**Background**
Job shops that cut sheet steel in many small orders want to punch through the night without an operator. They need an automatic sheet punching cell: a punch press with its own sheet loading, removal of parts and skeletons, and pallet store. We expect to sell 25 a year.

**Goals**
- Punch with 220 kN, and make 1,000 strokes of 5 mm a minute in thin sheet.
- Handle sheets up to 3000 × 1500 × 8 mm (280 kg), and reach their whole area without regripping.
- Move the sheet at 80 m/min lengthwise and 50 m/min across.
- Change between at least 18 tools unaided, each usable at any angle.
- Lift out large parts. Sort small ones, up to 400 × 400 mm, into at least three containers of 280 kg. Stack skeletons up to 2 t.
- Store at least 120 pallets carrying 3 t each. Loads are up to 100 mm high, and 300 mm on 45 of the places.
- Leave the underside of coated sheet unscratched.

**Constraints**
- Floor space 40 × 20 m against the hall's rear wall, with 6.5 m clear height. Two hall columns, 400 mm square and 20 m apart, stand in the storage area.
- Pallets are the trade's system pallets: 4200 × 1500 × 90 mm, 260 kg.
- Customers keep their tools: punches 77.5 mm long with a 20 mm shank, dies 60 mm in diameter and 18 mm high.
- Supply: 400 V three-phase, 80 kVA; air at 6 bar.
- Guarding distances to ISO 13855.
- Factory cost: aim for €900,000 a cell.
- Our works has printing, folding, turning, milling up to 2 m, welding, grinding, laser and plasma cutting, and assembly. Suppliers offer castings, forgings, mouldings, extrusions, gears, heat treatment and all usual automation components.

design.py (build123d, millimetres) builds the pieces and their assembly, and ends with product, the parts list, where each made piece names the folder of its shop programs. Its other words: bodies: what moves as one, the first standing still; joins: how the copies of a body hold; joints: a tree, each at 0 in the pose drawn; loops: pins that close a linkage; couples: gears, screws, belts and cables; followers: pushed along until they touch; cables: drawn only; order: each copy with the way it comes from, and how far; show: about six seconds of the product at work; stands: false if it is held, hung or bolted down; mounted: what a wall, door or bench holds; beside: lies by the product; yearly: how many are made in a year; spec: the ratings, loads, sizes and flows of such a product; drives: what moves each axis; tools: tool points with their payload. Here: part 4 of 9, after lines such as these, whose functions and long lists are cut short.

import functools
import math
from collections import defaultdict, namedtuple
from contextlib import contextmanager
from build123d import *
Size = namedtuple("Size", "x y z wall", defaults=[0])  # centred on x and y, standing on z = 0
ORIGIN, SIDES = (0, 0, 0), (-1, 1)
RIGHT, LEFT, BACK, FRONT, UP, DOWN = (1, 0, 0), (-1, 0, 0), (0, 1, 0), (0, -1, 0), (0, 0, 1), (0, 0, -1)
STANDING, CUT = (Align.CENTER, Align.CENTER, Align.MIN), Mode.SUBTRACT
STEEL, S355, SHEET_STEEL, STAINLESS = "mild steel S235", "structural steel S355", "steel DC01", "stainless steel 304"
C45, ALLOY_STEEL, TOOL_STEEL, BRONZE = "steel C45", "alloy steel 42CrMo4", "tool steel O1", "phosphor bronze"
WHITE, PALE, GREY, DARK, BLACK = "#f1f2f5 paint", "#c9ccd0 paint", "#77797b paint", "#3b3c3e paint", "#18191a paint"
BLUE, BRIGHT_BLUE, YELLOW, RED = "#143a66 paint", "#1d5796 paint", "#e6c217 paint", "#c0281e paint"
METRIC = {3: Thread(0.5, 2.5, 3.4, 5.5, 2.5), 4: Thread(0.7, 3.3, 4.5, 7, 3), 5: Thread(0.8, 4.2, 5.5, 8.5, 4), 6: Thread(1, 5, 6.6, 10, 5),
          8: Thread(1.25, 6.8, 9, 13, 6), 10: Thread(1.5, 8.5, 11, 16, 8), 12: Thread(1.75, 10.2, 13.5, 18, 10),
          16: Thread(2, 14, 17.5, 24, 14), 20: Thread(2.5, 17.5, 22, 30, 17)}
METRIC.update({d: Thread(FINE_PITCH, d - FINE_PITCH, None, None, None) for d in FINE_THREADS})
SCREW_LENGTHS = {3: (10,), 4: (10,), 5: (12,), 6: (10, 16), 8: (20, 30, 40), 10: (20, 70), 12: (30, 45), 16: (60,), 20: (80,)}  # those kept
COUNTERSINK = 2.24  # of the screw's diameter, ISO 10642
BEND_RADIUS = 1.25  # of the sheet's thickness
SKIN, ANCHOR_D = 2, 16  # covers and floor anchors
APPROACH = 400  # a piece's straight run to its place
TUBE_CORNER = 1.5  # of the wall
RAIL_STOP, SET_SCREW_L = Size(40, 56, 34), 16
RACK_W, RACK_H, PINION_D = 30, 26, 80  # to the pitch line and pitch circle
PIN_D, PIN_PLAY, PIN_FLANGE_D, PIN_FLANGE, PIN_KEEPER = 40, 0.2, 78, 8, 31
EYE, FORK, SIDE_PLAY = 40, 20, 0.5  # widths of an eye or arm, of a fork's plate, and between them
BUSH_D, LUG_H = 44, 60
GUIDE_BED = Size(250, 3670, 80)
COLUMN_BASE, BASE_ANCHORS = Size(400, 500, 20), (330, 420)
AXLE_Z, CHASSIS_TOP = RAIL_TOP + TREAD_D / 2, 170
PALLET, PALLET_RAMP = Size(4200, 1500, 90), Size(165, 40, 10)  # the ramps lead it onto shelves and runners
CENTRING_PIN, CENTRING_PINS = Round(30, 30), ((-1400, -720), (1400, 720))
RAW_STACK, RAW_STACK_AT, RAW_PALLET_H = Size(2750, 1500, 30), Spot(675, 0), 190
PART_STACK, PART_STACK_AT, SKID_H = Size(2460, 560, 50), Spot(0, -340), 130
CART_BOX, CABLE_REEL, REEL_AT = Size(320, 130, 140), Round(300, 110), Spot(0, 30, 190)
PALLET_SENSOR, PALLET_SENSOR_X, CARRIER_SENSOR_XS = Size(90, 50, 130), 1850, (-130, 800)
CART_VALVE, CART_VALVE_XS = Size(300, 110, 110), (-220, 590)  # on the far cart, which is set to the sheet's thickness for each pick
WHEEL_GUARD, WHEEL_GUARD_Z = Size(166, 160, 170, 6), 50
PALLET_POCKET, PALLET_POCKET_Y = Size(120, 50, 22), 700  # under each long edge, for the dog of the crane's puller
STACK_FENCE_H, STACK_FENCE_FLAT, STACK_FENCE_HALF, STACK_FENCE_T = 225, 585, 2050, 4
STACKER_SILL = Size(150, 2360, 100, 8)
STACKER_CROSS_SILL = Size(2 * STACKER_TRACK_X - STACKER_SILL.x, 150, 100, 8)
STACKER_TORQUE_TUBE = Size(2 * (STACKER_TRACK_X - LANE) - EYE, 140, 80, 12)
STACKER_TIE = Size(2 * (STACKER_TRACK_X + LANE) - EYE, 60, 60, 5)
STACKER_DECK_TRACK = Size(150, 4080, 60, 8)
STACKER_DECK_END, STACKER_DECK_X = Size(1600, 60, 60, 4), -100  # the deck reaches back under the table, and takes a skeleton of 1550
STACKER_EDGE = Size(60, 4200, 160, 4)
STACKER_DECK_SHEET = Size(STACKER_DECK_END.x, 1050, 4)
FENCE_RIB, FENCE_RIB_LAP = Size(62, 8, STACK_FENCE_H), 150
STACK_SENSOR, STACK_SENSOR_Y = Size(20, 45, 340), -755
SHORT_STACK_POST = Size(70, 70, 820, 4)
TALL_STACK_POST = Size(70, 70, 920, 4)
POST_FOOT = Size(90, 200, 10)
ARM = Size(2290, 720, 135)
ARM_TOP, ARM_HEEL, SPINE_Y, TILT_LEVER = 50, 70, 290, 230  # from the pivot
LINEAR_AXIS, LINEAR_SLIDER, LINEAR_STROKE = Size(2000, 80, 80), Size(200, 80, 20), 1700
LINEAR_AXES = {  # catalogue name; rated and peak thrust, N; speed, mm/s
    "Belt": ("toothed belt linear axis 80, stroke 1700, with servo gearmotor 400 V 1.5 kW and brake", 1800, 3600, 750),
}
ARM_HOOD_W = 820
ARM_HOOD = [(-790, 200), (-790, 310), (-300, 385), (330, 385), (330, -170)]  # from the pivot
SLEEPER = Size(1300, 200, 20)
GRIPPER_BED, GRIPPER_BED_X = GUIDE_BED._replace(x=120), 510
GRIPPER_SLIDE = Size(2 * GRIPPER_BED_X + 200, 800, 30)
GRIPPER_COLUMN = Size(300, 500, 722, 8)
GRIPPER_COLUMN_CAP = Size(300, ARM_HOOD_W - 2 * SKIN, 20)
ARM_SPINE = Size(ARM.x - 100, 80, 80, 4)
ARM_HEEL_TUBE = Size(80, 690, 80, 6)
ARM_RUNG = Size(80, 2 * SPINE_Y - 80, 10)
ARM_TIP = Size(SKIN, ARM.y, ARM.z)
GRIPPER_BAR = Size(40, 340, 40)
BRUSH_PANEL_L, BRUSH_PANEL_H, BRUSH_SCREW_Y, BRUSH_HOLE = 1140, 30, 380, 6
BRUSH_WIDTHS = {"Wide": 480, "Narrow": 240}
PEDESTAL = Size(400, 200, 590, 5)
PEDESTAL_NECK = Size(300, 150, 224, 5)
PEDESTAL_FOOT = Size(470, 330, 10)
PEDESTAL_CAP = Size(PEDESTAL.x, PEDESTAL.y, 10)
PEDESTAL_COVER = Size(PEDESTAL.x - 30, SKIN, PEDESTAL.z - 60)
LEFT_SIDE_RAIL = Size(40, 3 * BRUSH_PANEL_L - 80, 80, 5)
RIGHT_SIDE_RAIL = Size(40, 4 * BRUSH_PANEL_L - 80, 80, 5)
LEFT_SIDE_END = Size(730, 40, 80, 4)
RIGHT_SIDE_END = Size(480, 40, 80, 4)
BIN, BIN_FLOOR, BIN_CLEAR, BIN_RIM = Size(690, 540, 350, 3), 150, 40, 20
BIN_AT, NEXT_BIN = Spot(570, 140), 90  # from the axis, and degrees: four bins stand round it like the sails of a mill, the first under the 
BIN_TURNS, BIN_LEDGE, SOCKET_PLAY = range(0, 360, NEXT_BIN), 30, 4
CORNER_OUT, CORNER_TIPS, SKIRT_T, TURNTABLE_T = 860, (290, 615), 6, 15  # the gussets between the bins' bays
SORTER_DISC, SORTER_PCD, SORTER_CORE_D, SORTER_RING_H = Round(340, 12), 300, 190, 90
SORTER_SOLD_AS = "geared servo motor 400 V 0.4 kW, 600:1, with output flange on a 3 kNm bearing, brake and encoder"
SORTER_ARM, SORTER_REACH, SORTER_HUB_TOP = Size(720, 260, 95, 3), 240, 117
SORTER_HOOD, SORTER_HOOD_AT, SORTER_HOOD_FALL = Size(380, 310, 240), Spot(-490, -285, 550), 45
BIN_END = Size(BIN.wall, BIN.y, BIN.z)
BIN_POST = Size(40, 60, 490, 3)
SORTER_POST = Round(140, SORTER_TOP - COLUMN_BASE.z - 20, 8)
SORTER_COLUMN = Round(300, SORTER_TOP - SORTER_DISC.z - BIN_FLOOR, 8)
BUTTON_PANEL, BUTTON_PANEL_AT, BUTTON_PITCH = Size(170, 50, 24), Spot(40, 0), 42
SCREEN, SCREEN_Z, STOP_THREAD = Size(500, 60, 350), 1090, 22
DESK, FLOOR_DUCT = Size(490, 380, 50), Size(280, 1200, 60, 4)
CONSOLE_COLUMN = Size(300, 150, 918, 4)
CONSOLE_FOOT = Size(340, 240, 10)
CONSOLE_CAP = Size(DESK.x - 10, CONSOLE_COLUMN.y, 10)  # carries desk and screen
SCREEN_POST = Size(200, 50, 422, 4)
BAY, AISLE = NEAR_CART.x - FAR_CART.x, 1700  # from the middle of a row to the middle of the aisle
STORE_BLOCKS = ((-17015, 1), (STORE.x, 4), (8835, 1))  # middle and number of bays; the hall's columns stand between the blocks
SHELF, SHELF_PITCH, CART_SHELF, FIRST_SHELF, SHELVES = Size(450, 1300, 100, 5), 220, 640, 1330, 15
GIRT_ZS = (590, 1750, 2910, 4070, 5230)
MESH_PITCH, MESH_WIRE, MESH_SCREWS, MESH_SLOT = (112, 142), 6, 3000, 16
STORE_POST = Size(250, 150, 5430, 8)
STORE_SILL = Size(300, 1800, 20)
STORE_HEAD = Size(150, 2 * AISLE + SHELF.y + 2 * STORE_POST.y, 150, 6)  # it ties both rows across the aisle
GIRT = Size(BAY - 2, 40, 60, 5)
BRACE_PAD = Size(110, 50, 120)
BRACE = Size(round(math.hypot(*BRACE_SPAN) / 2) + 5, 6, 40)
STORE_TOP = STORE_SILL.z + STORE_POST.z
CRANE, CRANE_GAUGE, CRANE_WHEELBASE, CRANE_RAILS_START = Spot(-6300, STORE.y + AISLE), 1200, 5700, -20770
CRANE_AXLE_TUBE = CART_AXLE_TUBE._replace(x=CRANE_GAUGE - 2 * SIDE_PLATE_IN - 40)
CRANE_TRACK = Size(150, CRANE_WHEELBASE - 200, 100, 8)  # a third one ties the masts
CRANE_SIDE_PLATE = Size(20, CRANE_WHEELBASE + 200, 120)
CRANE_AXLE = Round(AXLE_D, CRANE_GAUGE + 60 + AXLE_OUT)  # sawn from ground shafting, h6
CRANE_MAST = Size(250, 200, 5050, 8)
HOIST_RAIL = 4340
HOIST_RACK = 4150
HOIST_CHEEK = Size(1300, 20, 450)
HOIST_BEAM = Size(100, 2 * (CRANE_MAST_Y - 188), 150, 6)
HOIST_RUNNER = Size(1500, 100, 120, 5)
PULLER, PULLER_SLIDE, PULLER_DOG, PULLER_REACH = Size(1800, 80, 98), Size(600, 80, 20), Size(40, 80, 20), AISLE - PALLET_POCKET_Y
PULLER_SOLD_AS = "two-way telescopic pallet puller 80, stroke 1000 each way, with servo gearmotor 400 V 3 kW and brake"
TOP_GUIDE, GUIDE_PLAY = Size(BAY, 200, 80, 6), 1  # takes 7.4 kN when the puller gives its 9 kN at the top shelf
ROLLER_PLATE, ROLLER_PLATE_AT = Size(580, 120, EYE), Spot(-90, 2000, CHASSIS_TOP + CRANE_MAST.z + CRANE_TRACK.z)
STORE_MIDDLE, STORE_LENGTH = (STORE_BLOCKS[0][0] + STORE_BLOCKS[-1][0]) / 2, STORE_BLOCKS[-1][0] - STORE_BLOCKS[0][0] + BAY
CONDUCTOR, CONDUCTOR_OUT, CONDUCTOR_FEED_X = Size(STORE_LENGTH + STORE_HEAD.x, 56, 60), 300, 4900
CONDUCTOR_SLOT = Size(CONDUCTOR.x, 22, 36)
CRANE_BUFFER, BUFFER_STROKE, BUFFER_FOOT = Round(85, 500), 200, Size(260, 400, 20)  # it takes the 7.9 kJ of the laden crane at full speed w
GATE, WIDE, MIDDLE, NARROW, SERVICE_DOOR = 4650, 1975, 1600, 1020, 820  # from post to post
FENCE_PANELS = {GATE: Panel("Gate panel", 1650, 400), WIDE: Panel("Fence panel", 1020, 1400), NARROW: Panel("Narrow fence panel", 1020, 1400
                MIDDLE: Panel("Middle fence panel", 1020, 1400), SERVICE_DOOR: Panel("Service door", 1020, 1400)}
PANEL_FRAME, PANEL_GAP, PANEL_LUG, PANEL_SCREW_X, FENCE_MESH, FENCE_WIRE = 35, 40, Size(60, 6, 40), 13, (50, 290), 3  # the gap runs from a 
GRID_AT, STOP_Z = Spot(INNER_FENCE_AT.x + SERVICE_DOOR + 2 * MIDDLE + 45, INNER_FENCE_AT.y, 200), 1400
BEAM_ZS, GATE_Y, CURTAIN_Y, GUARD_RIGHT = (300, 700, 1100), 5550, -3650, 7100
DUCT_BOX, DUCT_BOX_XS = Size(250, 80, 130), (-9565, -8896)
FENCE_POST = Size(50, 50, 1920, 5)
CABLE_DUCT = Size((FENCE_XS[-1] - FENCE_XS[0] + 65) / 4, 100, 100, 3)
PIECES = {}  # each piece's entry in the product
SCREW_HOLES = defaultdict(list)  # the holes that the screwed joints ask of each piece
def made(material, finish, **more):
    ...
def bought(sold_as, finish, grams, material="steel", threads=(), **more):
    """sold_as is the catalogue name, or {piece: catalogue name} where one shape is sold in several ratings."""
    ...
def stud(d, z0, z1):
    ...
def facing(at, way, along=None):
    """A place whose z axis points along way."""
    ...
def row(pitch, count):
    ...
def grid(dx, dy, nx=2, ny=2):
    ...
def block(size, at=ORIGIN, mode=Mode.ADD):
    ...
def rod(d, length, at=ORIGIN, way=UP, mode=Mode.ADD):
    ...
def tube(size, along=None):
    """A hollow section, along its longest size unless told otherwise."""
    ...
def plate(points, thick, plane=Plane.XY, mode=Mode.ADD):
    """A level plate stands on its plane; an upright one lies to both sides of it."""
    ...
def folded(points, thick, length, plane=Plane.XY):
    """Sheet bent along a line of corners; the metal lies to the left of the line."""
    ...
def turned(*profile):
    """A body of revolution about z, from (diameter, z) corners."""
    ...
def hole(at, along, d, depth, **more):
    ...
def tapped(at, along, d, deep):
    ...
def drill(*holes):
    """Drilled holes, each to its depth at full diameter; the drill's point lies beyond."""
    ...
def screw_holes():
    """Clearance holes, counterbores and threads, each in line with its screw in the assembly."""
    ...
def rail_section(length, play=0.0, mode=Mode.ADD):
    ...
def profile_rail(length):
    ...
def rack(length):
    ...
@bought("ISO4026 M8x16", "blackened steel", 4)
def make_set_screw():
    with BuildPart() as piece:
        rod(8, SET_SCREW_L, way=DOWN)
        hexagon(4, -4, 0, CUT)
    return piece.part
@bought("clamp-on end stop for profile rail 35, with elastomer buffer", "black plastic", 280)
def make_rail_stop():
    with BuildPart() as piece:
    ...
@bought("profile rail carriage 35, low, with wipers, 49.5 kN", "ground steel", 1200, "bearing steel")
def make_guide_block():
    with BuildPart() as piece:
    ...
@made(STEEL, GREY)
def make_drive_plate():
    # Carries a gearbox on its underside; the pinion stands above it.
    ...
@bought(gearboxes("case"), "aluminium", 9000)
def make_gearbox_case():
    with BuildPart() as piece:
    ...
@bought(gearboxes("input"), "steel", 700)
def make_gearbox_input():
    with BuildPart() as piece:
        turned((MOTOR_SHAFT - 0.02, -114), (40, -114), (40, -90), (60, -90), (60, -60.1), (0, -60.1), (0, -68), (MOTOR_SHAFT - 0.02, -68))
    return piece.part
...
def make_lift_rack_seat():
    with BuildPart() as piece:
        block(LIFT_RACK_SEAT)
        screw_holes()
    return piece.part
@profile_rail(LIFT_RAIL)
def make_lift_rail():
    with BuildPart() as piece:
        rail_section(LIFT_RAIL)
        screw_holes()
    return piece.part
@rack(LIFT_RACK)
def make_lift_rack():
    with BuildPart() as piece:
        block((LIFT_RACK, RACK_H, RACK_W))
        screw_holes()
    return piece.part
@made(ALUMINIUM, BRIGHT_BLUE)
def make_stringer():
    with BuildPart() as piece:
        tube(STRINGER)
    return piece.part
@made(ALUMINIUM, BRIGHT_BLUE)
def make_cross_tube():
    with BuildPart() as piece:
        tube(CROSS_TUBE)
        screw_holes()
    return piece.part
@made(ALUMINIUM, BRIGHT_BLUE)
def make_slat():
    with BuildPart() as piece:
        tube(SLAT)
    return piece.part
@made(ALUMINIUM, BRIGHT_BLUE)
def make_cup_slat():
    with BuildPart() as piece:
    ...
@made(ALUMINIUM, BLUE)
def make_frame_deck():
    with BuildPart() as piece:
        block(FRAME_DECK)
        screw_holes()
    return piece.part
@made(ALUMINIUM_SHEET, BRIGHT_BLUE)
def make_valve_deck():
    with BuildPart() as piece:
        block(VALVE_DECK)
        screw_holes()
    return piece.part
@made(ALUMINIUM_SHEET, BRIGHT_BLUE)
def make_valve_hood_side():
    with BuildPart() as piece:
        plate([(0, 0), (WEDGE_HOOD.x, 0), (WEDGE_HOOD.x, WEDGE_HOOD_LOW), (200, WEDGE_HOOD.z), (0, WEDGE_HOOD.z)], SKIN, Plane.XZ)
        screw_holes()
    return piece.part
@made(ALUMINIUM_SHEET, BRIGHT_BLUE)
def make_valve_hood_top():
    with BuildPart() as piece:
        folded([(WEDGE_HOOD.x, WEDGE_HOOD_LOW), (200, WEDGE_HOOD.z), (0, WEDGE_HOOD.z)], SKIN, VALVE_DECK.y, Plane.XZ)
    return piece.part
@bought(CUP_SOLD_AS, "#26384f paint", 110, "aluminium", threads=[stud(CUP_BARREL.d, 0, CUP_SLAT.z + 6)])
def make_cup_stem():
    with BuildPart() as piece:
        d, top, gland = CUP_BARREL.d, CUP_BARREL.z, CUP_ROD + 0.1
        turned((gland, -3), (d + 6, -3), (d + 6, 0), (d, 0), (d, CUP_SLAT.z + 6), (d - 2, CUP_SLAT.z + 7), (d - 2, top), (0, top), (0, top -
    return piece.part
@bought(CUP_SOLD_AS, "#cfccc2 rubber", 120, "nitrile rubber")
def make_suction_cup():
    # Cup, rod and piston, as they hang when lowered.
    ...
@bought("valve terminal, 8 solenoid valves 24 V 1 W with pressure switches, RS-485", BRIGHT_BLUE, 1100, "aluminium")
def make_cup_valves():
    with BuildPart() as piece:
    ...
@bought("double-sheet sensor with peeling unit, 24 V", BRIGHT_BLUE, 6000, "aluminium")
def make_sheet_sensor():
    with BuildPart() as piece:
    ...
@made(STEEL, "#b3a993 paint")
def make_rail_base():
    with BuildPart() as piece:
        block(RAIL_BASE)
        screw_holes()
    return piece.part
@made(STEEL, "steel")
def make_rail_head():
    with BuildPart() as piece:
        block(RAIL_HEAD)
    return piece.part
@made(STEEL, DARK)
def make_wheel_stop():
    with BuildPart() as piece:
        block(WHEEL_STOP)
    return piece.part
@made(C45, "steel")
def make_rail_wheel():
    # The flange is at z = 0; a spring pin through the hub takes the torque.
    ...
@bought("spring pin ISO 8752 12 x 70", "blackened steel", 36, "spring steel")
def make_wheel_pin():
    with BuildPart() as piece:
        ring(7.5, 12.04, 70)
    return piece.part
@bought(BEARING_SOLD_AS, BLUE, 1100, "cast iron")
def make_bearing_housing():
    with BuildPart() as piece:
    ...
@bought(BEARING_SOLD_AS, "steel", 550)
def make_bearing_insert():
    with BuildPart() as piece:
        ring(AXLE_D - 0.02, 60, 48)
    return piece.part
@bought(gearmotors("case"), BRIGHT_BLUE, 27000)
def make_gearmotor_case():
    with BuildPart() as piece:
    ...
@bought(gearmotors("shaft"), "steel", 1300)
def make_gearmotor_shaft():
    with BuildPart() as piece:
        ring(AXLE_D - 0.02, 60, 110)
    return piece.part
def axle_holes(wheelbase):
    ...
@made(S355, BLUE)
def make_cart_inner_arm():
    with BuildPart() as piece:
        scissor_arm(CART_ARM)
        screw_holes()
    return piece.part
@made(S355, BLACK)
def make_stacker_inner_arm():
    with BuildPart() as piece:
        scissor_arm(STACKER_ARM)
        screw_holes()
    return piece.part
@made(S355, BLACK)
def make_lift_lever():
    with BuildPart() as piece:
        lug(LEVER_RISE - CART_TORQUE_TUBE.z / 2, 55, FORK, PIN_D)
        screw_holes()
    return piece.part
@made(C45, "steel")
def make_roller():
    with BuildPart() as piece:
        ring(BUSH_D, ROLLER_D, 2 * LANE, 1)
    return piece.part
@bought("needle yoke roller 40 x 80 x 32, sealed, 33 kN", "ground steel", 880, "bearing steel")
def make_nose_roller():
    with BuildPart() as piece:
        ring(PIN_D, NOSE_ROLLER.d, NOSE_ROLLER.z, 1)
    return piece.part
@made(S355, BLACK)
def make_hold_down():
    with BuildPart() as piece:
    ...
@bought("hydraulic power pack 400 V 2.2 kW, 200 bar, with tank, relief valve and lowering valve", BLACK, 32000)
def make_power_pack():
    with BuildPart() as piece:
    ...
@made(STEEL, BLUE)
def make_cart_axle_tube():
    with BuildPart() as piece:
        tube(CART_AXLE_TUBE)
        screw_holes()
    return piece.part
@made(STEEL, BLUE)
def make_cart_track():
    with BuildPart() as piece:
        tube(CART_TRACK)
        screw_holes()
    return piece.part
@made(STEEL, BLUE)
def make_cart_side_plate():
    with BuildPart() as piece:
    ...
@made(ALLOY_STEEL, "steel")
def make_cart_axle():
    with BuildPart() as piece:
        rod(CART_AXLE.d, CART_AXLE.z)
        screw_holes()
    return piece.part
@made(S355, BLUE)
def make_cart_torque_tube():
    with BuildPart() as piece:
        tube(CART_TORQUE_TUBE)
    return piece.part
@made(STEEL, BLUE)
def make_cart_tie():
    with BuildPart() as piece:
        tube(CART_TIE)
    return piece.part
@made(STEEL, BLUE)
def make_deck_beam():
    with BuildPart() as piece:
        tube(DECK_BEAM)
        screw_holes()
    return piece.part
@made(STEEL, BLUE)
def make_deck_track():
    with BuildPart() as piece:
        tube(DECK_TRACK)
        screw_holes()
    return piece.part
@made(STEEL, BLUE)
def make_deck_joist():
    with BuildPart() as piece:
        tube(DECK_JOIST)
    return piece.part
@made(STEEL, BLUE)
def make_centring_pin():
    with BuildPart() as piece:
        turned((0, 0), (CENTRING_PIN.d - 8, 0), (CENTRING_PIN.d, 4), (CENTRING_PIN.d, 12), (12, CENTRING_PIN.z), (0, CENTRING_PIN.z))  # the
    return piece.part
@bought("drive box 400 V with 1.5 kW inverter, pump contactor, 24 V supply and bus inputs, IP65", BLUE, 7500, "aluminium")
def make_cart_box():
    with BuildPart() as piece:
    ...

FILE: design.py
@bought("hydraulic manifold with flow-control and lock valve, under a hood, 200 bar", BLUE, 5200)
def make_cart_valve():
    with BuildPart() as piece:
        block((CART_VALVE.x + 50, 80, 8))
        block((CART_VALVE.x - 60, 60, CART_VALVE.z), (0, 15, 0))
        block(CART_VALVE._replace(z=4), (0, 0, CART_VALVE.z - 4))
        rod(30, 34, [(x, -15, 50) for x in row(70, 3)], FRONT)
        rod(14, 48, [(x, -15, 50) for x in row(70, 3)], FRONT)
        screw_holes()
    return piece.part


@made(STEEL, BLUE)
def make_wheel_guard():
    # It covers wheel and bearing, and meets the stop at the rail's end.
    with BuildPart() as piece:
        folded([(0, 0), (0, WHEEL_GUARD.z - 35), (35, WHEEL_GUARD.z), (WHEEL_GUARD.y, WHEEL_GUARD.z)], WHEEL_GUARD.wall, WHEEL_GUARD.x, Plane.YZ)
        screw_holes()
    return piece.part


@bought("spring cable reel for 8 m of hybrid cable, with slip rings, 400 V 16 A", BLUE, 14000)
def make_cable_reel():
    with BuildPart() as piece:
        block((CABLE_REEL.d + 90, 80, 12), (0, AXLE_Z - REEL_AT.z, 0))
        rod(CABLE_REEL.d - 100, CABLE_REEL.z)
        rod(CABLE_REEL.d, 4, [(0, 0, z) for z in (30, CABLE_REEL.z - 4)])
        screw_holes()
    return piece.part


@bought("inductive pallet sensor in a junction box, 24 V", PALE, 650, "aluminium")
def make_pallet_sensor():
    with BuildPart() as piece:
        block((PALLET_SENSOR.x + 40, 5, 40), (0, -2.5, PALLET_SENSOR.z / 2 - 20))
        block(PALLET_SENSOR, (0, -PALLET_SENSOR.y / 2, 0))
        rod(30, 30, (0, -PALLET_SENSOR.y / 2, PALLET_SENSOR.z))
        screw_holes()
    return piece.part


@bought("store system pallet 4200 x 1500, on ramped slide strips, with centring holes", "#1b3560 paint", 260000)
def make_pallet():
    with BuildPart() as piece:
        block(PALLET)
        block((960, PALLET.y - 120, PALLET.z - 3), [(x, 0, 0) for x in row(1030, 4)], CUT)
        block((PALLET_POCKET.x + 40, PALLET.y - 2 * PALLET_POCKET_Y, PALLET.z), [(0, s * PALLET_POCKET_Y, 0) for s in SIDES])
        block(PALLET_POCKET, [(0, s * PALLET_POCKET_Y, 0) for s in SIDES], CUT)
        block((1000, 20, 50), [(x, -PALLET.y / 2, 20) for x in row(1030, 4)], CUT)  # ribs stand between these
        rod(CENTRING_PIN.d + 1, CENTRING_PIN.z + 5, [(x, y, 0) for x, y in CENTRING_PINS], mode=CUT)
        for x, y in grid(PALLET.x - PALLET_RAMP.x, PALLET.y):
            plate([(y, 0), (y, PALLET_RAMP.z), (y - math.copysign(PALLET_RAMP.y, y), 0)], PALLET_RAMP.x, Plane.YZ.offset(x), CUT)
    return piece.part


@bought("steel sheet 4100 x 1480 x 1", "#8e9092 paint", 47600, prop=True)
def make_cover_sheet():
    with BuildPart() as piece:
        block((PALLET.x - 100, PALLET.y - 20, 1))
    return piece.part


@bought("wooden skid 2460 x 560", "pine", 32000, "pine", prop=True)
def make_skid():
    with BuildPart() as piece:
        block((*PART_STACK[:2], 40), (0, 0, SKID_H - 40))
        block((80, PART_STACK.y, SKID_H), [(x, 0, 0) for x in row(550, 5)])
    return piece.part


@bought("stack of punched steel blanks 2460 x 560", "#6f7275 paint", 540000, prop=True)
def make_part_stack():
    with BuildPart() as piece:
        block(PART_STACK)
    return piece.part


@bought("raw sheet carrier 2750 x 1500 on legs, for a system pallet, with spreader magnets", BLUE, 190000)
def make_raw_pallet():
    with BuildPart() as piece:
        block((*RAW_STACK[:2], 60), (0, 0, RAW_PALLET_H - 60))
        block((70, 140, RAW_PALLET_H), [(x - 180, y, 0) for x, y in grid(900, 1340, 3)])
        block((120, 60, 160), [(x, RAW_STACK.y / 2 + 30, RAW_PALLET_H - 60) for x in row(1100, 3)])
        front = 70 - RAW_STACK.y / 2
        block((RAW_STACK.x, 140, 25), (0, front, 0))
        block((560, 140, 90), [(x, front, 0) for x in row(RAW_STACK.x - 560, 2)])
        block((500, 140, 50), [(x, front + 10, 25) for x in row(RAW_STACK.x - 560, 2)], CUT)
    return piece.part


@bought("stack of galvanised steel sheets 2750 x 1500", "#94a3ab paint", 970000, prop=True)
def make_raw_stack():
    with BuildPart() as piece:
        block(RAW_STACK)
    return piece.part


# ---------------------------------------------------------------- pieces: skeleton stacker

@made(STEEL, BLACK)
def make_stacker_sill():
    with BuildPart() as piece:
        tube(STACKER_SILL)
        screw_holes()
    return piece.part


@made(STEEL, BLACK)
def make_stacker_cross_sill():
    with BuildPart() as piece:
        tube(STACKER_CROSS_SILL)
        screw_holes()
    return piece.part


@made(S355, BLACK)
def make_stacker_torque_tube():
    with BuildPart() as piece:
        tube(STACKER_TORQUE_TUBE)
    return piece.part


@made(STEEL, BLACK)
def make_stacker_tie():
    with BuildPart() as piece:
        tube(STACKER_TIE)
    return piece.part


@made(STEEL, BLACK)
def make_stacker_deck_track():
    with BuildPart() as piece:
        tube(STACKER_DECK_TRACK)
        screw_holes()
    return piece.part


@made(STEEL, WHITE)
def make_stacker_deck_end():
    with BuildPart() as piece:
        tube(STACKER_DECK_END)
    return piece.part


@made(STEEL, WHITE)
def make_stacker_edge():
    with BuildPart() as piece:
        tube(STACKER_EDGE)
        screw_holes()
    return piece.part


@made(STEEL, PALE)
def make_stacker_deck_sheet():
    with BuildPart() as piece:
        block(STACKER_DECK_SHEET)
    return piece.part


@made(STEEL, WHITE)
def make_stack_fence():
    # Half of the wall that the stack is squared against; its top marks the full height.
    with BuildPart() as piece:
        plate([(0, 0), (STACK_FENCE_HALF, 0), (STACK_FENCE_HALF, 70), (STACK_FENCE_FLAT, STACK_FENCE_H), (0, STACK_FENCE_H)], STACK_FENCE_T, Plane.YZ)
    return piece.part


@made(STEEL, WHITE)
def make_fence_rib():
    with BuildPart() as piece:
        side = STACKER_EDGE.x - STACK_FENCE_T - TUBE_CORNER * STACKER_EDGE.wall
        plate([(0, 0), (side, 0), (side, -FENCE_RIB_LAP), (FENCE_RIB.x, -FENCE_RIB_LAP), (FENCE_RIB.x, 0), (FENCE_RIB.x / 2, FENCE_RIB.z), (0, FENCE_RIB.z)], FENCE_RIB.y, Plane.XZ)
    return piece.part


@bought("stack height light sensor on an arm, 24 V", DARK, 900, "aluminium")
def make_stack_sensor():
    with BuildPart() as piece:
        block(STACK_SENSOR)
        block((40, 60, 70), (10, 0, STACK_SENSOR.z - 20))
        screw_holes()
    return piece.part


@made(STEEL, WHITE)
def make_short_stack_post():
    with BuildPart() as piece:
        tube(SHORT_STACK_POST)
    return piece.part


@made(STEEL, WHITE)
def make_tall_stack_post():
    with BuildPart() as piece:
        tube(TALL_STACK_POST)
    return piece.part


@made(STEEL, WHITE)
def make_post_foot():
    with BuildPart() as piece:
        block(POST_FOOT)
        screw_holes()
    return piece.part


# ---------------------------------------------------------------- pieces: skeleton gripper

@made(STEEL, BLACK)
def make_sleeper():
    with BuildPart() as piece:
        block(SLEEPER)
        screw_holes()
    return piece.part


@made(STEEL, BLACK)
def make_gripper_bed():
    with BuildPart() as piece:
        block(GRIPPER_BED)
        screw_holes()
    return piece.part


@made(SHEET_STEEL, WHITE)
def make_track_cover():
    with BuildPart() as piece:
        w = GRIPPER_BED_X - GRIPPER_BED.x / 2 - 10
        folded([(-w, 0), (50 - w, 0), (130 - w, 95), (w - 130, 95), (w - 50, 0), (w, 0)], SKIN, GUIDE_BED.y / 2 - 2, Plane.XZ)
        screw_holes()
    return piece.part


@made(STEEL, WHITE)
def make_gripper_slide():
    with BuildPart() as piece:
        block(GRIPPER_SLIDE)
        screw_holes()
    return piece.part


@made(STEEL, WHITE)
def make_gripper_column():
    with BuildPart() as piece:
        tube(GRIPPER_COLUMN)
    return piece.part


@made(STEEL, WHITE)
def make_gripper_column_cap():
    with BuildPart() as piece:
        block(GRIPPER_COLUMN_CAP)
        screw_holes()
    return piece.part


@made(STEEL, WHITE)
def make_arm_post():
    with BuildPart() as piece:
        lug(140, 55, EYE, PIN_D)
        screw_holes()
    return piece.part


@made(STEEL, WHITE)
def make_arm_lug():
    with BuildPart() as piece:
        lug(ARM_HEEL, 45, EYE, BUSH_D)
    return piece.part


@made(STEEL, WHITE)
def make_tilt_lever():
    with BuildPart() as piece:
        lug(ARM_HEEL + TILT_LEVER, 55, FORK, PIN_D)
        screw_holes()
    return piece.part


@made(STEEL, WHITE)
def make_arm_spine():
    with BuildPart() as piece:
        tube(ARM_SPINE)
    return piece.part


@made(STEEL, WHITE)
def make_arm_heel_tube():
    with BuildPart() as piece:
        tube(ARM_HEEL_TUBE)
    return piece.part


@made(STEEL, WHITE)
def make_arm_rung():
    with BuildPart() as piece:
        block(ARM_RUNG)
        screw_holes()
    return piece.part


@made(SHEET_STEEL, WHITE)
def make_gripper_arm_cover():
    with BuildPart() as piece:
        channel(ARM.y, ARM.z, SKIN, ARM.x, Plane.YZ)
        screw_holes()
    return piece.part


@made(SHEET_STEEL, BRIGHT_BLUE)
def make_arm_tip():
    with BuildPart() as piece:
        block(ARM_TIP)
    return piece.part


@made(SHEET_STEEL, WHITE)
def make_arm_hood_top():
    with BuildPart() as piece:
        folded(ARM_HOOD[::-1], SKIN, ARM_HOOD_W - 2 * SKIN, Plane.XZ)
    return piece.part


@made(SHEET_STEEL, WHITE)
def make_arm_hood_side():
    with BuildPart() as piece:
        plate([(ARM_HOOD[0][0], -60), *ARM_HOOD[1:], (-220, -170), (-330, -60)], SKIN, Plane.XZ)
        block((10, 10, 130), [(x - 520, 0, 0) for x in row(26, 18)], CUT)  # vents
        screw_holes()
    return piece.part


def linear_axes(part):
    return {f"{kind} {part}": sold[0] for kind, sold in LINEAR_AXES.items()}


@bought(linear_axes("axis"), "aluminium", 26000, "aluminium")
def make_linear_axis():
    with BuildPart() as piece:
        block(LINEAR_AXIS)
        rod(76, 200, (LINEAR_AXIS.x / 2 - 45, LINEAR_AXIS.y / 2, LINEAR_AXIS.z / 2), BACK)
        block((LINEAR_STROKE + LINEAR_SLIDER.x, 30.2, 30.1), (0, 0, LINEAR_AXIS.z - 30.1), CUT)
        screw_holes()
    return piece.part


@bought(linear_axes("slider"), "aluminium", 1300, "aluminium")
def make_linear_slider():
    with BuildPart() as piece:
        block(LINEAR_SLIDER)
        block((LINEAR_SLIDER.x, 30, 30), (0, 0, -30))
        screw_holes()
    return piece.part


@made(STEEL, DARK)
def make_gripper_bar():
    with BuildPart() as piece:
        block(GRIPPER_BAR)
        screw_holes()
    return piece.part


# ---------------------------------------------------------------- pieces: brush side tables

def brush_panel(width):
    block((width, BRUSH_PANEL_L, BRUSH_PANEL_H))
    rod(40, 6, [(x, y, BRUSH_PANEL_H - 6) for x, y in grid(width / 2, 190, round(width / 240), 6)], mode=CUT)


@made(STEEL, DARK)
def make_pedestal():
    with BuildPart() as piece:
        tube(PEDESTAL)
        screw_holes()
    return piece.part


@made(STEEL, BLACK)
def make_pedestal_neck():
    with BuildPart() as piece:
        tube(PEDESTAL_NECK, "z")
    return piece.part


@made(STEEL, DARK)
def make_pedestal_foot():
    with BuildPart() as piece:
        block(PEDESTAL_FOOT)
        screw_holes()
    return piece.part


@made(STEEL, DARK)
def make_pedestal_cap():
    with BuildPart() as piece:
        block(PEDESTAL_CAP)
    return piece.part


@made(SHEET_STEEL, DARK)
def make_pedestal_cover():
    with BuildPart() as piece:
        block(PEDESTAL_COVER)
        screw_holes()
    return piece.part


@made(STEEL, PALE)
def make_left_side_rail():
    with BuildPart() as piece:
        tube(LEFT_SIDE_RAIL)
        screw_holes()
    return piece.part


@made(STEEL, PALE)
def make_right_side_rail():
    with BuildPart() as piece:
        tube(RIGHT_SIDE_RAIL)
        screw_holes()
    return piece.part


@made(STEEL, WHITE)
def make_left_side_end():
    with BuildPart() as piece:
        tube(LEFT_SIDE_END)
    return piece.part


@made(STEEL, PALE)
def make_right_side_end():
    with BuildPart() as piece:
        tube(RIGHT_SIDE_END)
    return piece.part


@bought("brush panel 480 x 1140, nylon tufts", "#242426 plastic", 6000, "PP")
def make_wide_brush_panel():
    with BuildPart() as piece:
        brush_panel(BRUSH_WIDTHS["Wide"])
        screw_holes()
    return piece.part


@bought("brush panel 240 x 1140, nylon tufts", "#242426 plastic", 3000, "PP")
def make_narrow_brush_panel():
    with BuildPart() as piece:
        brush_panel(BRUSH_WIDTHS["Narrow"])
        screw_holes()
    return piece.part


# ---------------------------------------------------------------- pieces: bin carousel

def bin_posts():
    return grid(BIN.x + 2 * BIN.wall + BIN_POST.x, BIN.y - 30)


@made(STEEL, BLUE)
def make_bin_tub():
    # Floor, long walls and their rims, lying bottom up.
    with BuildPart() as piece:
        half = [(BIN.y / 2 + BIN_RIM, BIN.wall - BIN.z), (BIN.y / 2, BIN.wall - BIN.z), (BIN.y / 2, 0)]
        folded(half + [(-y, z) for y, z in half[::-1]], BIN.wall, BIN.x, Plane.YZ)
    return piece.part


@made(STEEL, BLUE)
def make_bin_end():
    with BuildPart() as piece:
        block(BIN_END)
    return piece.part


@made(STEEL, BLUE)
def make_bin_post():
    with BuildPart() as piece:
        tube(BIN_POST)
        drill(*(hole((0, s * BIN_POST.y / 2, BIN_POST.z - 22), (0, -s, 0), 22, BIN_POST.wall + 1) for s in SIDES))  # a lifting eye
    return piece.part


@made(STEEL, BLUE)
def make_sorter_post():
    with BuildPart() as piece:
        rod(SORTER_POST.d, SORTER_POST.z)
        rod(SORTER_POST.d - 2 * SORTER_POST.wall, SORTER_POST.z, mode=CUT)
        drill(hole((0, SORTER_POST.d / 2, 40), FRONT, 30, 14))  # cable outlet
    return piece.part


@made(STEEL, BLUE)
def make_sorter_post_cap():
    with BuildPart() as piece:
        rod(SORTER_CORE_D, 20)
        rod(40, 20, mode=CUT)
        screw_holes()
    return piece.part


@made(STEEL, BRIGHT_BLUE)
def make_sorter_column():
    with BuildPart() as piece:
        rod(SORTER_COLUMN.d, SORTER_COLUMN.z)
        rod(SORTER_COLUMN.d - 2 * SORTER_COLUMN.wall, SORTER_COLUMN.z, mode=CUT)
    return piece.part


@made(STEEL, BRIGHT_BLUE)
def make_sorter_disc():
    with BuildPart() as piece:
        rod(SORTER_DISC.d, SORTER_DISC.z)
        rod(SORTER_CORE_D + 10, SORTER_DISC.z, mode=CUT)
        screw_holes()
    return piece.part


@made(S355, BLUE)
def make_turntable():
    # One quarter: a gusset between two open bays. The bins rest on its ledges, and their inner legs drop into its sockets.
    with BuildPart() as piece:
        back, mouth = BIN_AT.x - BIN.y / 2 + 2 * BIN_LEDGE, BIN_AT.x + BIN.y / 2 - BIN_POST.y
        near, far = BIN.x / 2 - BIN_AT.y - BIN_LEDGE, BIN.x / 2 + BIN_AT.y - BIN_LEDGE
        leg = BIN_LEDGE + BIN.wall + BIN_POST.x + SOCKET_PLAY
        plate([(0, 0), (back, 0), (back, -near), (mouth, -near), (mouth, -near - leg), (CORNER_OUT, -near - leg), (CORNER_OUT, -CORNER_TIPS[0], 20),
               (CORNER_TIPS[1], -CORNER_OUT, 20), (far + leg, -CORNER_OUT), (far + leg, -mouth), (far, -mouth), (far, -back), (0, -back)], TURNTABLE_T)
        rod(SORTER_CORE_D + 10, TURNTABLE_T, mode=CUT)
        rod(40, TURNTABLE_T, [(x / 2, -y / 2, 0) for x, y in (BASE_ANCHORS, BASE_ANCHORS[::-1])], mode=CUT)  # for the anchors' socket
        sockets = [Rot(0, 0, turn) * Pos(*BIN_AT) * Rot(0, 0, 90) * Pos(x, y) for turn in (0, -NEXT_BIN) for x, y in bin_posts() if y > 0]
        block((BIN_POST.x + SOCKET_PLAY, BIN_POST.y + SOCKET_PLAY, TURNTABLE_T), sockets, CUT)
    return piece.part


@made(STEEL, BLUE)
def make_turntable_skirt():
    # It closes the gusset's edge, and runs back to the column as a rib.
    with BuildPart() as piece:
        rim, tips = CORNER_OUT - SKIRT_T, [tip - SKIRT_T for tip in CORNER_TIPS]
        folded([(tips[1] - 70, -rim), (tips[1], -rim), (rim, -tips[0] + SKIRT_T), (0, -tips[0] + SKIRT_T)], SKIRT_T, BIN_FLOOR - TURNTABLE_T - BIN_CLEAR)
    return piece.part


@bought(SORTER_SOLD_AS, BRIGHT_BLUE, 22000)
def make_sorter_case():
    with BuildPart() as piece:
        rod(SORTER_CORE_D, SORTER_HUB_TOP)
        rod(230, SORTER_HUB_TOP - SORTER_RING_H - 0.1, (0, 0, SORTER_RING_H + 0.1))
        rod(130, 113, (0, 0, SORTER_HUB_TOP))
        screw_holes()
    return piece.part


@bought(SORTER_SOLD_AS, BRIGHT_BLUE, 26000)
def make_sorter_output():
    with BuildPart() as piece:
        rod(SORTER_DISC.d, 20)
        rod(240, SORTER_RING_H)
        rod(SORTER_CORE_D + 0.1, SORTER_RING_H, mode=CUT)
        screw_holes()
    return piece.part


@made(SHEET_STEEL, BRIGHT_BLUE)
def make_sorter_arm():
    with BuildPart() as piece:
        channel(SORTER_ARM.y, SORTER_ARM.z, SORTER_ARM.wall, SORTER_ARM.x, Plane.YZ)
        rod(132, SORTER_ARM.wall, (-SORTER_REACH, 0, 0), DOWN, CUT)
        screw_holes()
    return piece.part


def hood_profile():
    """The hood's back, sloping top and front."""
    return [(SORTER_HOOD.y / 2, 0), (SORTER_HOOD.y / 2, SORTER_HOOD.z), (-SORTER_HOOD.y / 2, SORTER_HOOD.z - SORTER_HOOD_FALL), (-SORTER_HOOD.y / 2, 0)]


@made(SHEET_STEEL, BRIGHT_BLUE)
def make_sorter_hood():
    with BuildPart() as piece:
        folded(hood_profile(), SKIN, SORTER_HOOD.x - 2 * SKIN, Plane.YZ)
        screw_holes()
    return piece.part


@made(SHEET_STEEL, BRIGHT_BLUE)
def make_sorter_hood_side():
    with BuildPart() as piece:
        plate([(y, z, (BEND_RADIUS + 1) * SKIN) if z else (y, z) for y, z in hood_profile()], SKIN, Plane.YZ)
    return piece.part


@bought("panel with two push buttons and a seat for a stop button, 24 V, IP65", "black plastic", 190, "PA6")
def make_button_panel():
    with BuildPart() as piece:
        block(BUTTON_PANEL)
        rod(26, 6, [(x, 0, BUTTON_PANEL.z) for x in (0, BUTTON_PITCH)])
        drill(tapped((-BUTTON_PITCH, 0, BUTTON_PANEL.z), DOWN, STOP_THREAD, BUTTON_PANEL.z))
        screw_holes()
    return piece.part


# ---------------------------------------------------------------- pieces: console

@made(STEEL, WHITE)
def make_console_column():
    with BuildPart() as piece:
        tube(CONSOLE_COLUMN)
        drill(hole((0, CONSOLE_COLUMN.y / 2, 40), FRONT, 40, 6))  # cable inlet
    return piece.part


@made(STEEL, WHITE)
def make_console_foot():
    with BuildPart() as piece:
        block(CONSOLE_FOOT)
        screw_holes()
    return piece.part


@bought("cable grommet for a 40 hole in a 4 wall", "black rubber", 9, "rubber EPDM")
def make_grommet():
    with BuildPart() as piece:
        turned((30, -7), (46, -7), (46, -4), (40, -4), (40, 0), (46, 0), (46, 3), (30, 3))
    return piece.part


@made(STEEL, WHITE)
def make_console_cap():
    with BuildPart() as piece:
        block(CONSOLE_CAP)
        rod(30, CONSOLE_CAP.z, (0, 25, 0), mode=CUT)
    return piece.part


@made(STEEL, WHITE)
def make_screen_post():
    with BuildPart() as piece:
        tube(SCREEN_POST)
        screw_holes()
    return piece.part


@made(SHEET_STEEL, WHITE)
def make_console_desk():
    with BuildPart() as piece:
        channel(DESK.x, DESK.z, SKIN, DESK.y)
        block((SCREEN_POST.x + 2, SCREEN_POST.y + 2, SKIN), (0, 140, -SKIN), CUT)
        screw_holes()
    return piece.part


@bought("19 inch touch operator panel, 24 V 40 W, VESA 100, with key strip", "#d5d7d9 paint", 9000, "aluminium")
def make_operator_panel():
    with BuildPart() as piece:
        block(SCREEN)
        block((400, 4, 320), (-35, 2 - SCREEN.y / 2, 15), CUT)
        drill(tapped((SCREEN.x / 2 - 42, -SCREEN.y / 2, SCREEN.z - 45), BACK, STOP_THREAD, 24) | {"depth": SCREEN.y + 1})
        rod(22, 3, [(SCREEN.x / 2 - 42, -SCREEN.y / 2, z) for z in (50, 100, 150)], FRONT)
        screw_holes()
    return piece.part


@bought("19 inch touch operator panel, 24 V 40 W, VESA 100, with key strip", "#b4cfdc plastic", 1100, "glass")
def make_screen_glass():
    with BuildPart() as piece:
        block((373, 3, 293))
    return piece.part


@bought("19 inch touch operator panel, 24 V 40 W, VESA 100, with key strip", "black rubber", 210, "rubber EPDM")
def make_screen_bezel():
    # The gasket that beds the glass.
    with BuildPart() as piece:
        block((400, 4, 320))
        block((376, 3, 296), (0, -0.5, 12), CUT)
    return piece.part


@bought("emergency stop button 40 mm, two NC contacts", "red plastic", 35, "PA6", threads=[stud(STOP_THREAD, 0, -20)])
def make_emergency_stop():
    with BuildPart() as piece:
        turned((0, -20), (STOP_THREAD, -20), (STOP_THREAD, 0), (30, 0), (30, 14), (40, 16), (40, 26), (30, 30), (0, 30))
    return piece.part


@bought("industrial keyboard drawer", "black plastic", 1800, "ABS")
def make_keyboard_drawer():
    with BuildPart() as piece:
        block((DESK.x - 20, 200, 42))
        screw_holes()
    return piece.part


@bought("double foot switch with guard, 24 V", DARK, 4200, "aluminium")
def make_foot_switch():
    with BuildPart() as piece:
        block((310, 280, 140))
        block((294, 272, 124), (0, -4, 8), CUT)
        block((100, 200, 40), [(x, 0, 0) for x in row(140, 2)])
    return piece.part


@bought("anti-fatigue floor mat 710 x 1420", "#b4b2ae rubber", 9000, "rubber NBR")
def make_floor_mat():
    with BuildPart() as piece:
        block((710, 1420, 10))
    return piece.part


@made(STEEL, PALE)
def make_floor_duct():
    with BuildPart() as piece:
        channel(FLOOR_DUCT.x, FLOOR_DUCT.z, FLOOR_DUCT.wall, FLOOR_DUCT.y)
    return piece.part


# ---------------------------------------------------------------- pieces: pallet store

def wire_mesh(width, height, pitches=MESH_PITCH, wire=MESH_WIRE):
    """A welded mesh in a flat rim, standing in the XZ plane."""
    counts = [round(size / pitch) for size, pitch in zip((width, height), pitches)]
    dx, dz = (width - 50) / counts[0], (height - 50) / counts[1]
    square = lambda x, z, w, h: Wire.make_polygon([(x + i * w / 2, 0, z + k * h / 2) for i, k in ((-1, -1), (1, -1), (1, 1), (-1, 1))])
    openings = [square(x, z, dx - wire, dz - wire) for x, z in grid(dx, dz, *counts)]
    extrude(Face(square(0, 0, width, height), openings), wire, dir=FRONT)


@made(STEEL, WHITE)
def make_store_post():
    with BuildPart() as piece:
        tube(STORE_POST)
        screw_holes()
    return piece.part


@made(STEEL, WHITE)
def make_store_sill():
    with BuildPart() as piece:
        block(STORE_SILL)
        screw_holes()
    return piece.part


@made(STEEL, WHITE)
def make_store_head():
    with BuildPart() as piece:
        tube(STORE_HEAD)
        screw_holes()
    return piece.part


@made(S355, WHITE)
def make_shelf():
    # A flat hollow rung between the two posts; it reaches 60 under the pallets' ends on both sides.
    with BuildPart() as piece:
        tube(SHELF)
    return piece.part


@made(STEEL, WHITE)
def make_girt():
    with BuildPart() as piece:
        tube(GIRT)
        screw_holes()
    return piece.part


@made(STEEL, WHITE)
def make_brace():
    with BuildPart() as piece:
        block(BRACE)
        screw_holes()
    return piece.part


@made(STEEL, WHITE)
def make_brace_pad():
    with BuildPart() as piece:
        block(BRACE_PAD)
        screw_holes()
    return piece.part


@bought("welded wire mesh panel 4270 x 1158", "#9a9da1 paint", 26000)
def make_store_mesh():
    with BuildPart() as piece:
        wire_mesh(BAY - 260, GIRT_ZS[1] - GIRT_ZS[0] - 2)
        with BuildSketch(Plane.XZ) as slots, Locations(*grid(MESH_SCREWS, GIRT_ZS[1] - GIRT_ZS[0] - GIRT.z / 2)):
            SlotOverall(MESH_SLOT, METRIC[5].clear + 0.3)
        extrude(slots.sketch, MESH_WIRE, mode=CUT)
    return piece.part


# ---------------------------------------------------------------- pieces: store crane

@made(STEEL, BLUE)
def make_crane_axle_tube():
    with BuildPart() as piece:
        tube(CRANE_AXLE_TUBE)
    return piece.part


@made(STEEL, BLUE)
def make_crane_track():
    with BuildPart() as piece:
        tube(CRANE_TRACK)
        screw_holes()
    return piece.part


@made(STEEL, BLUE)
def make_crane_side_plate():
    with BuildPart() as piece:
        block(CRANE_SIDE_PLATE)
        axle_holes(CRANE_WHEELBASE)
        screw_holes()
    return piece.part


@made(ALLOY_STEEL, "steel")
def make_crane_axle():
    with BuildPart() as piece:
        rod(CRANE_AXLE.d, CRANE_AXLE.z)
        screw_holes()
    return piece.part


@made(STEEL, BLUE)
def make_crane_mast():
    with BuildPart() as piece:
        tube(CRANE_MAST)
        screw_holes()
    return piece.part


@profile_rail(HOIST_RAIL)
def make_hoist_rail():
    with BuildPart() as piece:
        rail_section(HOIST_RAIL)
        screw_holes()
    return piece.part


@rack(HOIST_RACK)
def make_hoist_rack():
    with BuildPart() as piece:
        block((HOIST_RACK, RACK_H, RACK_W))
        screw_holes()
    return piece.part


@made(STEEL, BLUE)
def make_hoist_cheek():
    with BuildPart() as piece:
        block(HOIST_CHEEK)
        screw_holes()
    return piece.part


@made(STEEL, BLUE)
def make_hoist_beam():
    with BuildPart() as piece:
        tube(HOIST_BEAM)
    return piece.part


@made(STEEL, BLUE)
def make_hoist_runner():
    with BuildPart() as piece:
        tube(HOIST_RUNNER)
    return piece.part


@bought(PULLER_SOLD_AS, "aluminium", 34000, "aluminium")
def make_puller_axis():
    with BuildPart() as piece:
        block(PULLER)
        rod(90, 240, (PULLER.x / 2 - 200, PULLER.y / 2, PULLER.z / 2), BACK)
        block((PULLER.x, 30.2, 30.1), (0, 0, PULLER.z - 30.1), CUT)
        screw_holes()
    return piece.part


@bought(PULLER_SOLD_AS, "zinc steel", 12000)
def make_puller_slider():
    # Its dog rises into the pocket of a pallet in either row.
    with BuildPart() as piece:
        block(PULLER_SLIDE)
        block((PULLER_SLIDE.x, 30, 30), (0, 0, -30))
        block(PULLER_DOG, (0, 0, PULLER_SLIDE.z))
    return piece.part


@made(STEEL, WHITE)
def make_top_guide():
    with BuildPart() as piece:
        tube(TOP_GUIDE)
    return piece.part


@made(STEEL, BLUE)
def make_roller_plate():
    with BuildPart() as piece:
        block(ROLLER_PLATE)
        screw_holes()
    return piece.part


@bought("enclosed conductor line, 4 poles and data, 400 V 60 A, 30.5 m", "#8fb52f plastic", 81000, "PVC")
def make_conductor_line():
    with BuildPart() as piece:
        block(CONDUCTOR)
        block((CONDUCTOR.x, CONDUCTOR.y + 50, 6), (0, 0, CONDUCTOR.z - 6))
        block(CONDUCTOR_SLOT, mode=CUT)
        heads = [middle + x - STORE_MIDDLE for middle, count in STORE_BLOCKS for x in row(BAY, count + 1)]
        block((60, METRIC[6].clear, CONDUCTOR.z), [(x, y, 0) for x in heads for y in row(CONDUCTOR.y + 26, 2)], CUT)  # slots let it grow with the heat
    return piece.part


@bought("current collector with sprung carbon shoes, 400 V 60 A", "black plastic", 600, "PA6")
def make_current_collector():
    with BuildPart() as piece:
        block((90, 100, 8))
        block((CONDUCTOR_SLOT.y - 8, 100, STORE_TOP - CONDUCTOR.z + CONDUCTOR_SLOT.z - ROLLER_PLATE_AT.z - ROLLER_PLATE.z))
        screw_holes()
    return piece.part


@bought("fan-cooled drive cabinet with four servo modules, safety relay and 24 V supply, 400 V 25 kVA", PALE, 70000)
def make_crane_cabinet():
    with BuildPart() as piece:
        block((600, 250, 800), (0, -125, 0))
        block((200, 6, 900), (0, -3, -50))
        screw_holes()
    return piece.part


@bought("hydraulic buffer, stroke 200, 8 kJ, foot-mounted", YELLOW, 36000)
def make_crane_buffer():
    with BuildPart() as piece:
        barrel = CRANE_BUFFER.z - BUFFER_STROKE - 20
        block(BUFFER_FOOT)
        block((110, 30, AXLE_Z + 55), [(0, y, 0) for y in row(barrel - 40, 2)])
        rod(CRANE_BUFFER.d, barrel, (0, barrel / 2, AXLE_Z), FRONT)
        rod(50, CRANE_BUFFER.z, (0, barrel / 2, AXLE_Z), FRONT)
        rod(70, 20, (0, barrel / 2 - CRANE_BUFFER.z, AXLE_Z), BACK)
        screw_holes()
    return piece.part


# ---------------------------------------------------------------- pieces: fence, light barriers and cabinets

@made(STEEL, PALE)
def make_fence_post():
    with BuildPart() as piece:
        tube(FENCE_POST)
        screw_holes()
    return piece.part


def guard_panel(pitch, height):
    """Fine mesh in a frame of square tube, between two posts; four lugs lie on their faces."""
    width, bar = pitch - 2 * PANEL_GAP, PANEL_FRAME
    wire_mesh(width - 10, height - 10, FENCE_MESH, FENCE_WIRE)
    block((bar, bar, height), [(x, bar / 2 - PANEL_LUG.y, -height / 2) for x in row(width - bar, 2)])
    block((width, bar, bar), [(0, bar / 2 - PANEL_LUG.y, z - bar / 2) for z in row(height - bar, 2)])
    zs = row(FENCE_PANELS[pitch].screws, 2)
    block(PANEL_LUG, [(x, -PANEL_LUG.y / 2, z - PANEL_LUG.z / 2) for x in row(pitch - PANEL_LUG.x - 2, 2) for z in zs])
    with BuildSketch(Plane.XZ) as slots, Locations(*((x, z) for x in row(pitch - 2 * PANEL_SCREW_X, 2) for z in zs)):
        SlotOverall(MESH_SLOT, METRIC[6].clear + 0.4)
    extrude(slots.sketch, PANEL_LUG.y, mode=CUT)


@bought("framed mesh guard panel 1895 x 1780", PALE, 17000)
def make_fence_panel():
    with BuildPart() as piece:
        guard_panel(WIDE, 1780)
    return piece.part


@bought("framed mesh guard panel 940 x 1780", PALE, 10000)
def make_narrow_fence_panel():
    with BuildPart() as piece:
        guard_panel(NARROW, 1780)
    return piece.part


@bought("framed mesh guard panel 4570 x 520", PALE, 17000)
def make_gate_panel():
    with BuildPart() as piece:
        guard_panel(GATE, 520)
        block((2 * PANEL_FRAME, PANEL_FRAME, 520), [(x, PANEL_FRAME / 2 - PANEL_LUG.y, -260) for x in row(GATE / 3, 2)])
    return piece.part


@bought("framed mesh guard panel 1520 x 1780", PALE, 14300)
def make_middle_fence_panel():
    with BuildPart() as piece:
        guard_panel(MIDDLE, 1780)
    return piece.part


def guard_door(pitch, height):
    """A mesh leaf with its hinges, lock and emergency stop."""
    width = pitch - PANEL_GAP
    guard_panel(pitch, height)
    rod(20, 100, [(28 - width / 2, -14, z - 50) for z in row(1000, 2)])
    block((50, 70, 220), (width / 2 - 50, -35, 150))
    rod(36, 25, (width / 2 - 50, -70, 330), FRONT)

@bought("mesh guard door 815 x 1780 with guard-locking switch and emergency stop, 24 V", PALE, 19000)
def make_service_door():
    with BuildPart() as piece:
        guard_door(SERVICE_DOOR, 1780)
    return piece.part


@made(STEEL, PALE)
def make_cable_duct():
    with BuildPart() as piece:
        tube(CABLE_DUCT)
        screw_holes()
    return piece.part


@bought("muting box with lamp for a light barrier, 24 V", WHITE, 1200, "aluminium")
def make_muting_box():
    with BuildPart() as piece:
        block(DUCT_BOX, (0, -DUCT_BOX.y / 2, 0))
        block((DUCT_BOX.x + 40, 4, 40), (0, -2, 20))
        rod(24, 8, (0, -DUCT_BOX.y, 40), FRONT)
        screw_holes()
    return piece.part


def guard_column(height):
    """It looks along -y."""
    block((220, 140, 10))
    block((80, 70, height))


@bought("safety light barrier column, sender or receiver, 3 beams, type 4, 24 V", YELLOW, 9000, "aluminium")
def make_light_barrier():
    with BuildPart() as piece:
        guard_column(1150)
        rod(30, 4, [(0, -35, z) for z in BEAM_ZS], BACK, CUT)
        screw_holes()
    return piece.part


@bought("deflecting mirror column for 3 beams", YELLOW, 8000, "aluminium")
def make_mirror_column():
    with BuildPart() as piece:
        guard_column(1150)
        block((70, 2, 80), [(0, -35, z - 40) for z in BEAM_ZS], CUT)
        screw_holes()
    return piece.part


@bought("safety light curtain column, sender or receiver, field 1500, resolution 40, range 30 m, type 4, 24 V", YELLOW, 13000, "aluminium")
def make_light_curtain():
    with BuildPart() as piece:
        guard_column(1750)
        block((30, 8, 1500), (0, -35, 200), CUT)
        screw_holes()
    return piece.part


@bought("safety light barrier bar, receiver, 3 beams, type 4, 24 V", "aluminium", 2200, "aluminium")
def make_light_barrier_bar():
    with BuildPart() as piece:
        block((40, 50, 1000))
        rod(30, 4, [(0, -25, z - GRID_AT.z) for z in BEAM_ZS], BACK, CUT)
        screw_holes()
    return piece.part


def cabinet(size, doors):
    """An enclosure on a plinth, with its door seams and handles."""
    block((size.x - 40, size.y - 40, 100))
    block((size.x, size.y, size.z - 100), (0, 0, 100))
    block((6, 8, size.z - 100), [(x, -size.y / 2, 100) for x in row(size.x / doors, doors - 1)] or [(size.x / 2 - 30, -size.y / 2, 100)], CUT)
    block((24, 30, 140), [(x - size.x / doors / 2 + 70, -size.y / 2, size.z / 2) for x in row(size.x / doors, doors)])


@bought("water chiller 400 V 4 kW", PALE, 260000)
def make_chiller():
    with BuildPart() as piece:
        cabinet(Size(860, 660, 1610), 2)
        block((560, 600, 420), (140, 0, 1610))
    return piece.part


@bought("water-cooled control cabinet with main switch, 80 A fuses, CNC, safety PLC, drive modules and 24 V supplies, 400 V 50 kVA", PALE, 620000)
def make_control_cabinet():
    with BuildPart() as piece:
        cabinet(Size(2040, 600, 1640), 3)
    return piece.part


@bought("fan-cooled control cabinet of carts, unloader and store, with main switch, 50 A fuses and air valves, 400 V 30 kVA", WHITE, 240000)
def make_store_cabinet():
    with BuildPart() as piece:
        cabinet(Size(860, 500, 1830), 1)
    return piece.part


@bought("air receiver 400 l, 11 bar, with safety valve and gauge", "zinc steel", 140000)
def make_air_receiver():
    with BuildPart() as piece:
        turned((0, 0), (520, 0), (520, 150), (650, 260), (650, 1330), (560, 1430), (300, 1490), (0, 1500))
        rod(100, 60, (0, -310, 1030), FRONT)  # gauge
    return piece.part


@bought("isolating transformer 400 V 80 kVA, ventilated, with 125 A fuses, on a stand", DARK, 400000)
def make_transformer():
    with BuildPart() as piece:
        block((720, 500, 430), (0, 0, 920))
        block((600, 20, 16), [(0, 250, 1127 + z) for z in row(40, 9)], CUT)  # louvres
        block((40, 40, 920), [(x, y, 0) for x, y in grid(680, 460)])
    return piece.part


# ---------------------------------------------------------------- pieces: cables and hoses

@bought("ring cable lug 16 mm2, M6, tinned", "zinc steel", 8, "copper")
def make_earth_lug():
    with BuildPart() as piece:
        rod(14, 2)
        block((16, 8, 2), (8, 0, 0))
        rod(9, 18, (12, 0, 5), RIGHT)
        screw_holes()
    return piece.part


# ---------------------------------------------------------------- fitting: places, joins and the order of assembly

PLACES = defaultdict(list)  # where the copies of each piece stand
BODIES = defaultdict(list, frame=[])
JOINS, JOINTS, LOOPS, COUPLES, FOLLOWERS, DRIVES, ORDER, MOUNTED, BESIDE, CABLES = ([] for _ in range(10))
LEADS = {}  # for each motor: its body, its socket, and a point in front of the socket
Bench = namedtuple("Bench", "frame body steps")
BENCH = [Bench(Location(), "frame", ORDER)]


def located(at, turn=0):
    return (at if isinstance(at, Location) else Pos(*at)) * Rot(*(turn if isinstance(turn, tuple) else (0, 0, turn)))


def point(at, frame=None):
    return [round(v, 4) for v in ((frame or BENCH[-1].frame) * Pos(*at)).position]


def direction(way, frame=None):
    frame = frame or BENCH[-1].frame
    return [round(v, 7) for v in (frame * Pos(*way)).position - frame.position]


def place_of(copy):
    name, _, number = copy.rpartition("-")
    return PLACES[name][int(number) - 1]


def several(copies):
    return [copies] if isinstance(copies, str) else list(copies)


def way_in(way):
    """A direction to come from, or a list of straight moves from the place outward."""
    return {"path": [direction(move) for move in way]} if isinstance(way, list) else {"from": direction(way), "travel": APPROACH}


@contextmanager
def within(at=ORIGIN, turn=0, body=None):
    """Measures from another place, or from a copy, and fits to another body."""
    frame = place_of(at) if isinstance(at, str) else BENCH[-1].frame * located(at, turn)
    BENCH.append(Bench(frame, body or BENCH[-1].body, BENCH[-1].steps))
    yield
    BENCH.pop()


@contextmanager
def group(name, way=UP, body=None):
    """What is built aside and then fitted as one."""
    BENCH.append(Bench(BENCH[-1].frame, body or BENCH[-1].body, []))
    yield
    steps = BENCH.pop().steps
    name = f"{name} with {next(s for s in steps if 'put' in s)['put'][0].split(' with ')[-1]}"
    BENCH[-1].steps.extend([{"group": name, "steps": steps}, {"put": ["@" + name], **way_in(way)}])


def put(name, at=ORIGIN, way=UP, turn=0, body=None, **joins):
    """Fits one copy and gives its name. With no way it comes with the copy before it, as a part of the same unit."""
    PLACES[name].append(BENCH[-1].frame * located(at, turn))
    copy = f"{name}-{len(PLACES[name])}"
    BODIES[body or BENCH[-1].body].append(copy)
    JOINS.extend([copy, other, kind] for kind, others in joins.items() for other in several(others))
    if way:
        BENCH[-1].steps.append({"put": [copy], **way_in(way)})
    else:
        BENCH[-1].steps[-1]["put"].append(copy)
    return copy


def ask_hole(copy, kind, at, *sizes, **more):
    own = place_of(copy).inverse() * BENCH[-1].frame
    SCREW_HOLES[copy.rpartition("-")[0]].append(kind(point(at, own), direction(DOWN, own), *sizes, **more))

def screws(d, at, way, pattern, top, grip, base, sunk=0, flush=False, deep=None, then=(), hold=1.05, slotted=False):
    """Screws on the face at, which looks along way: through grip of top, into threads in base.

    sunk: cap heads in counterbores, just under the face or this deep. flush: countersunk heads. then: further moves of their way in.
    hold: the least length in the thread, in diameters. slotted: top has slots or wide holes of its own. All screws are class 10.9, set with medium thread locker."""
    sink = d + 0.5 if sunk is True else sunk
    length = min(n for n in SCREW_LENGTHS[d] if n >= grip - sink + hold * d)
    name = f"{'Countersunk screw' if flush else 'Screw'} M{d}x{length}"
    PIECES[name] = {"bought": f"{'ISO10642' if flush else 'ISO4762'} M{d}x{length}", "finish": "zinc steel"}
    with within(facing(at, way)):
        for k, (x, y) in enumerate(pattern):
            put(name, (x, y, -sink), None if k else [(0, 0, length + sink + 2), *then])
            if sunk:
                ask_hole(top, hole, (x, y, 0), METRIC[d].head + 2, sink, angle=180)
            if not slotted:
                ask_hole(top, hole, (x, y, 0), METRIC[d].clear, grip + 0.5, **({"countersink": COUNTERSINK * d} if flush else {}))
            ask_hole(base, tapped, (x, y, -grip), d, deep or length + sink - grip + 2 * METRIC[d].pitch)


def set_screw(tip, way, base, wall):
    """An M8 set screw through the wall of base, whose tip bears at that point."""
    with within(facing(tip, way)):
        put("Set screw", (0, 0, SET_SCREW_L), [(0, 0, wall + 2)])
        ask_hole(base, tapped, (0, 0, wall), 8, wall + 3)
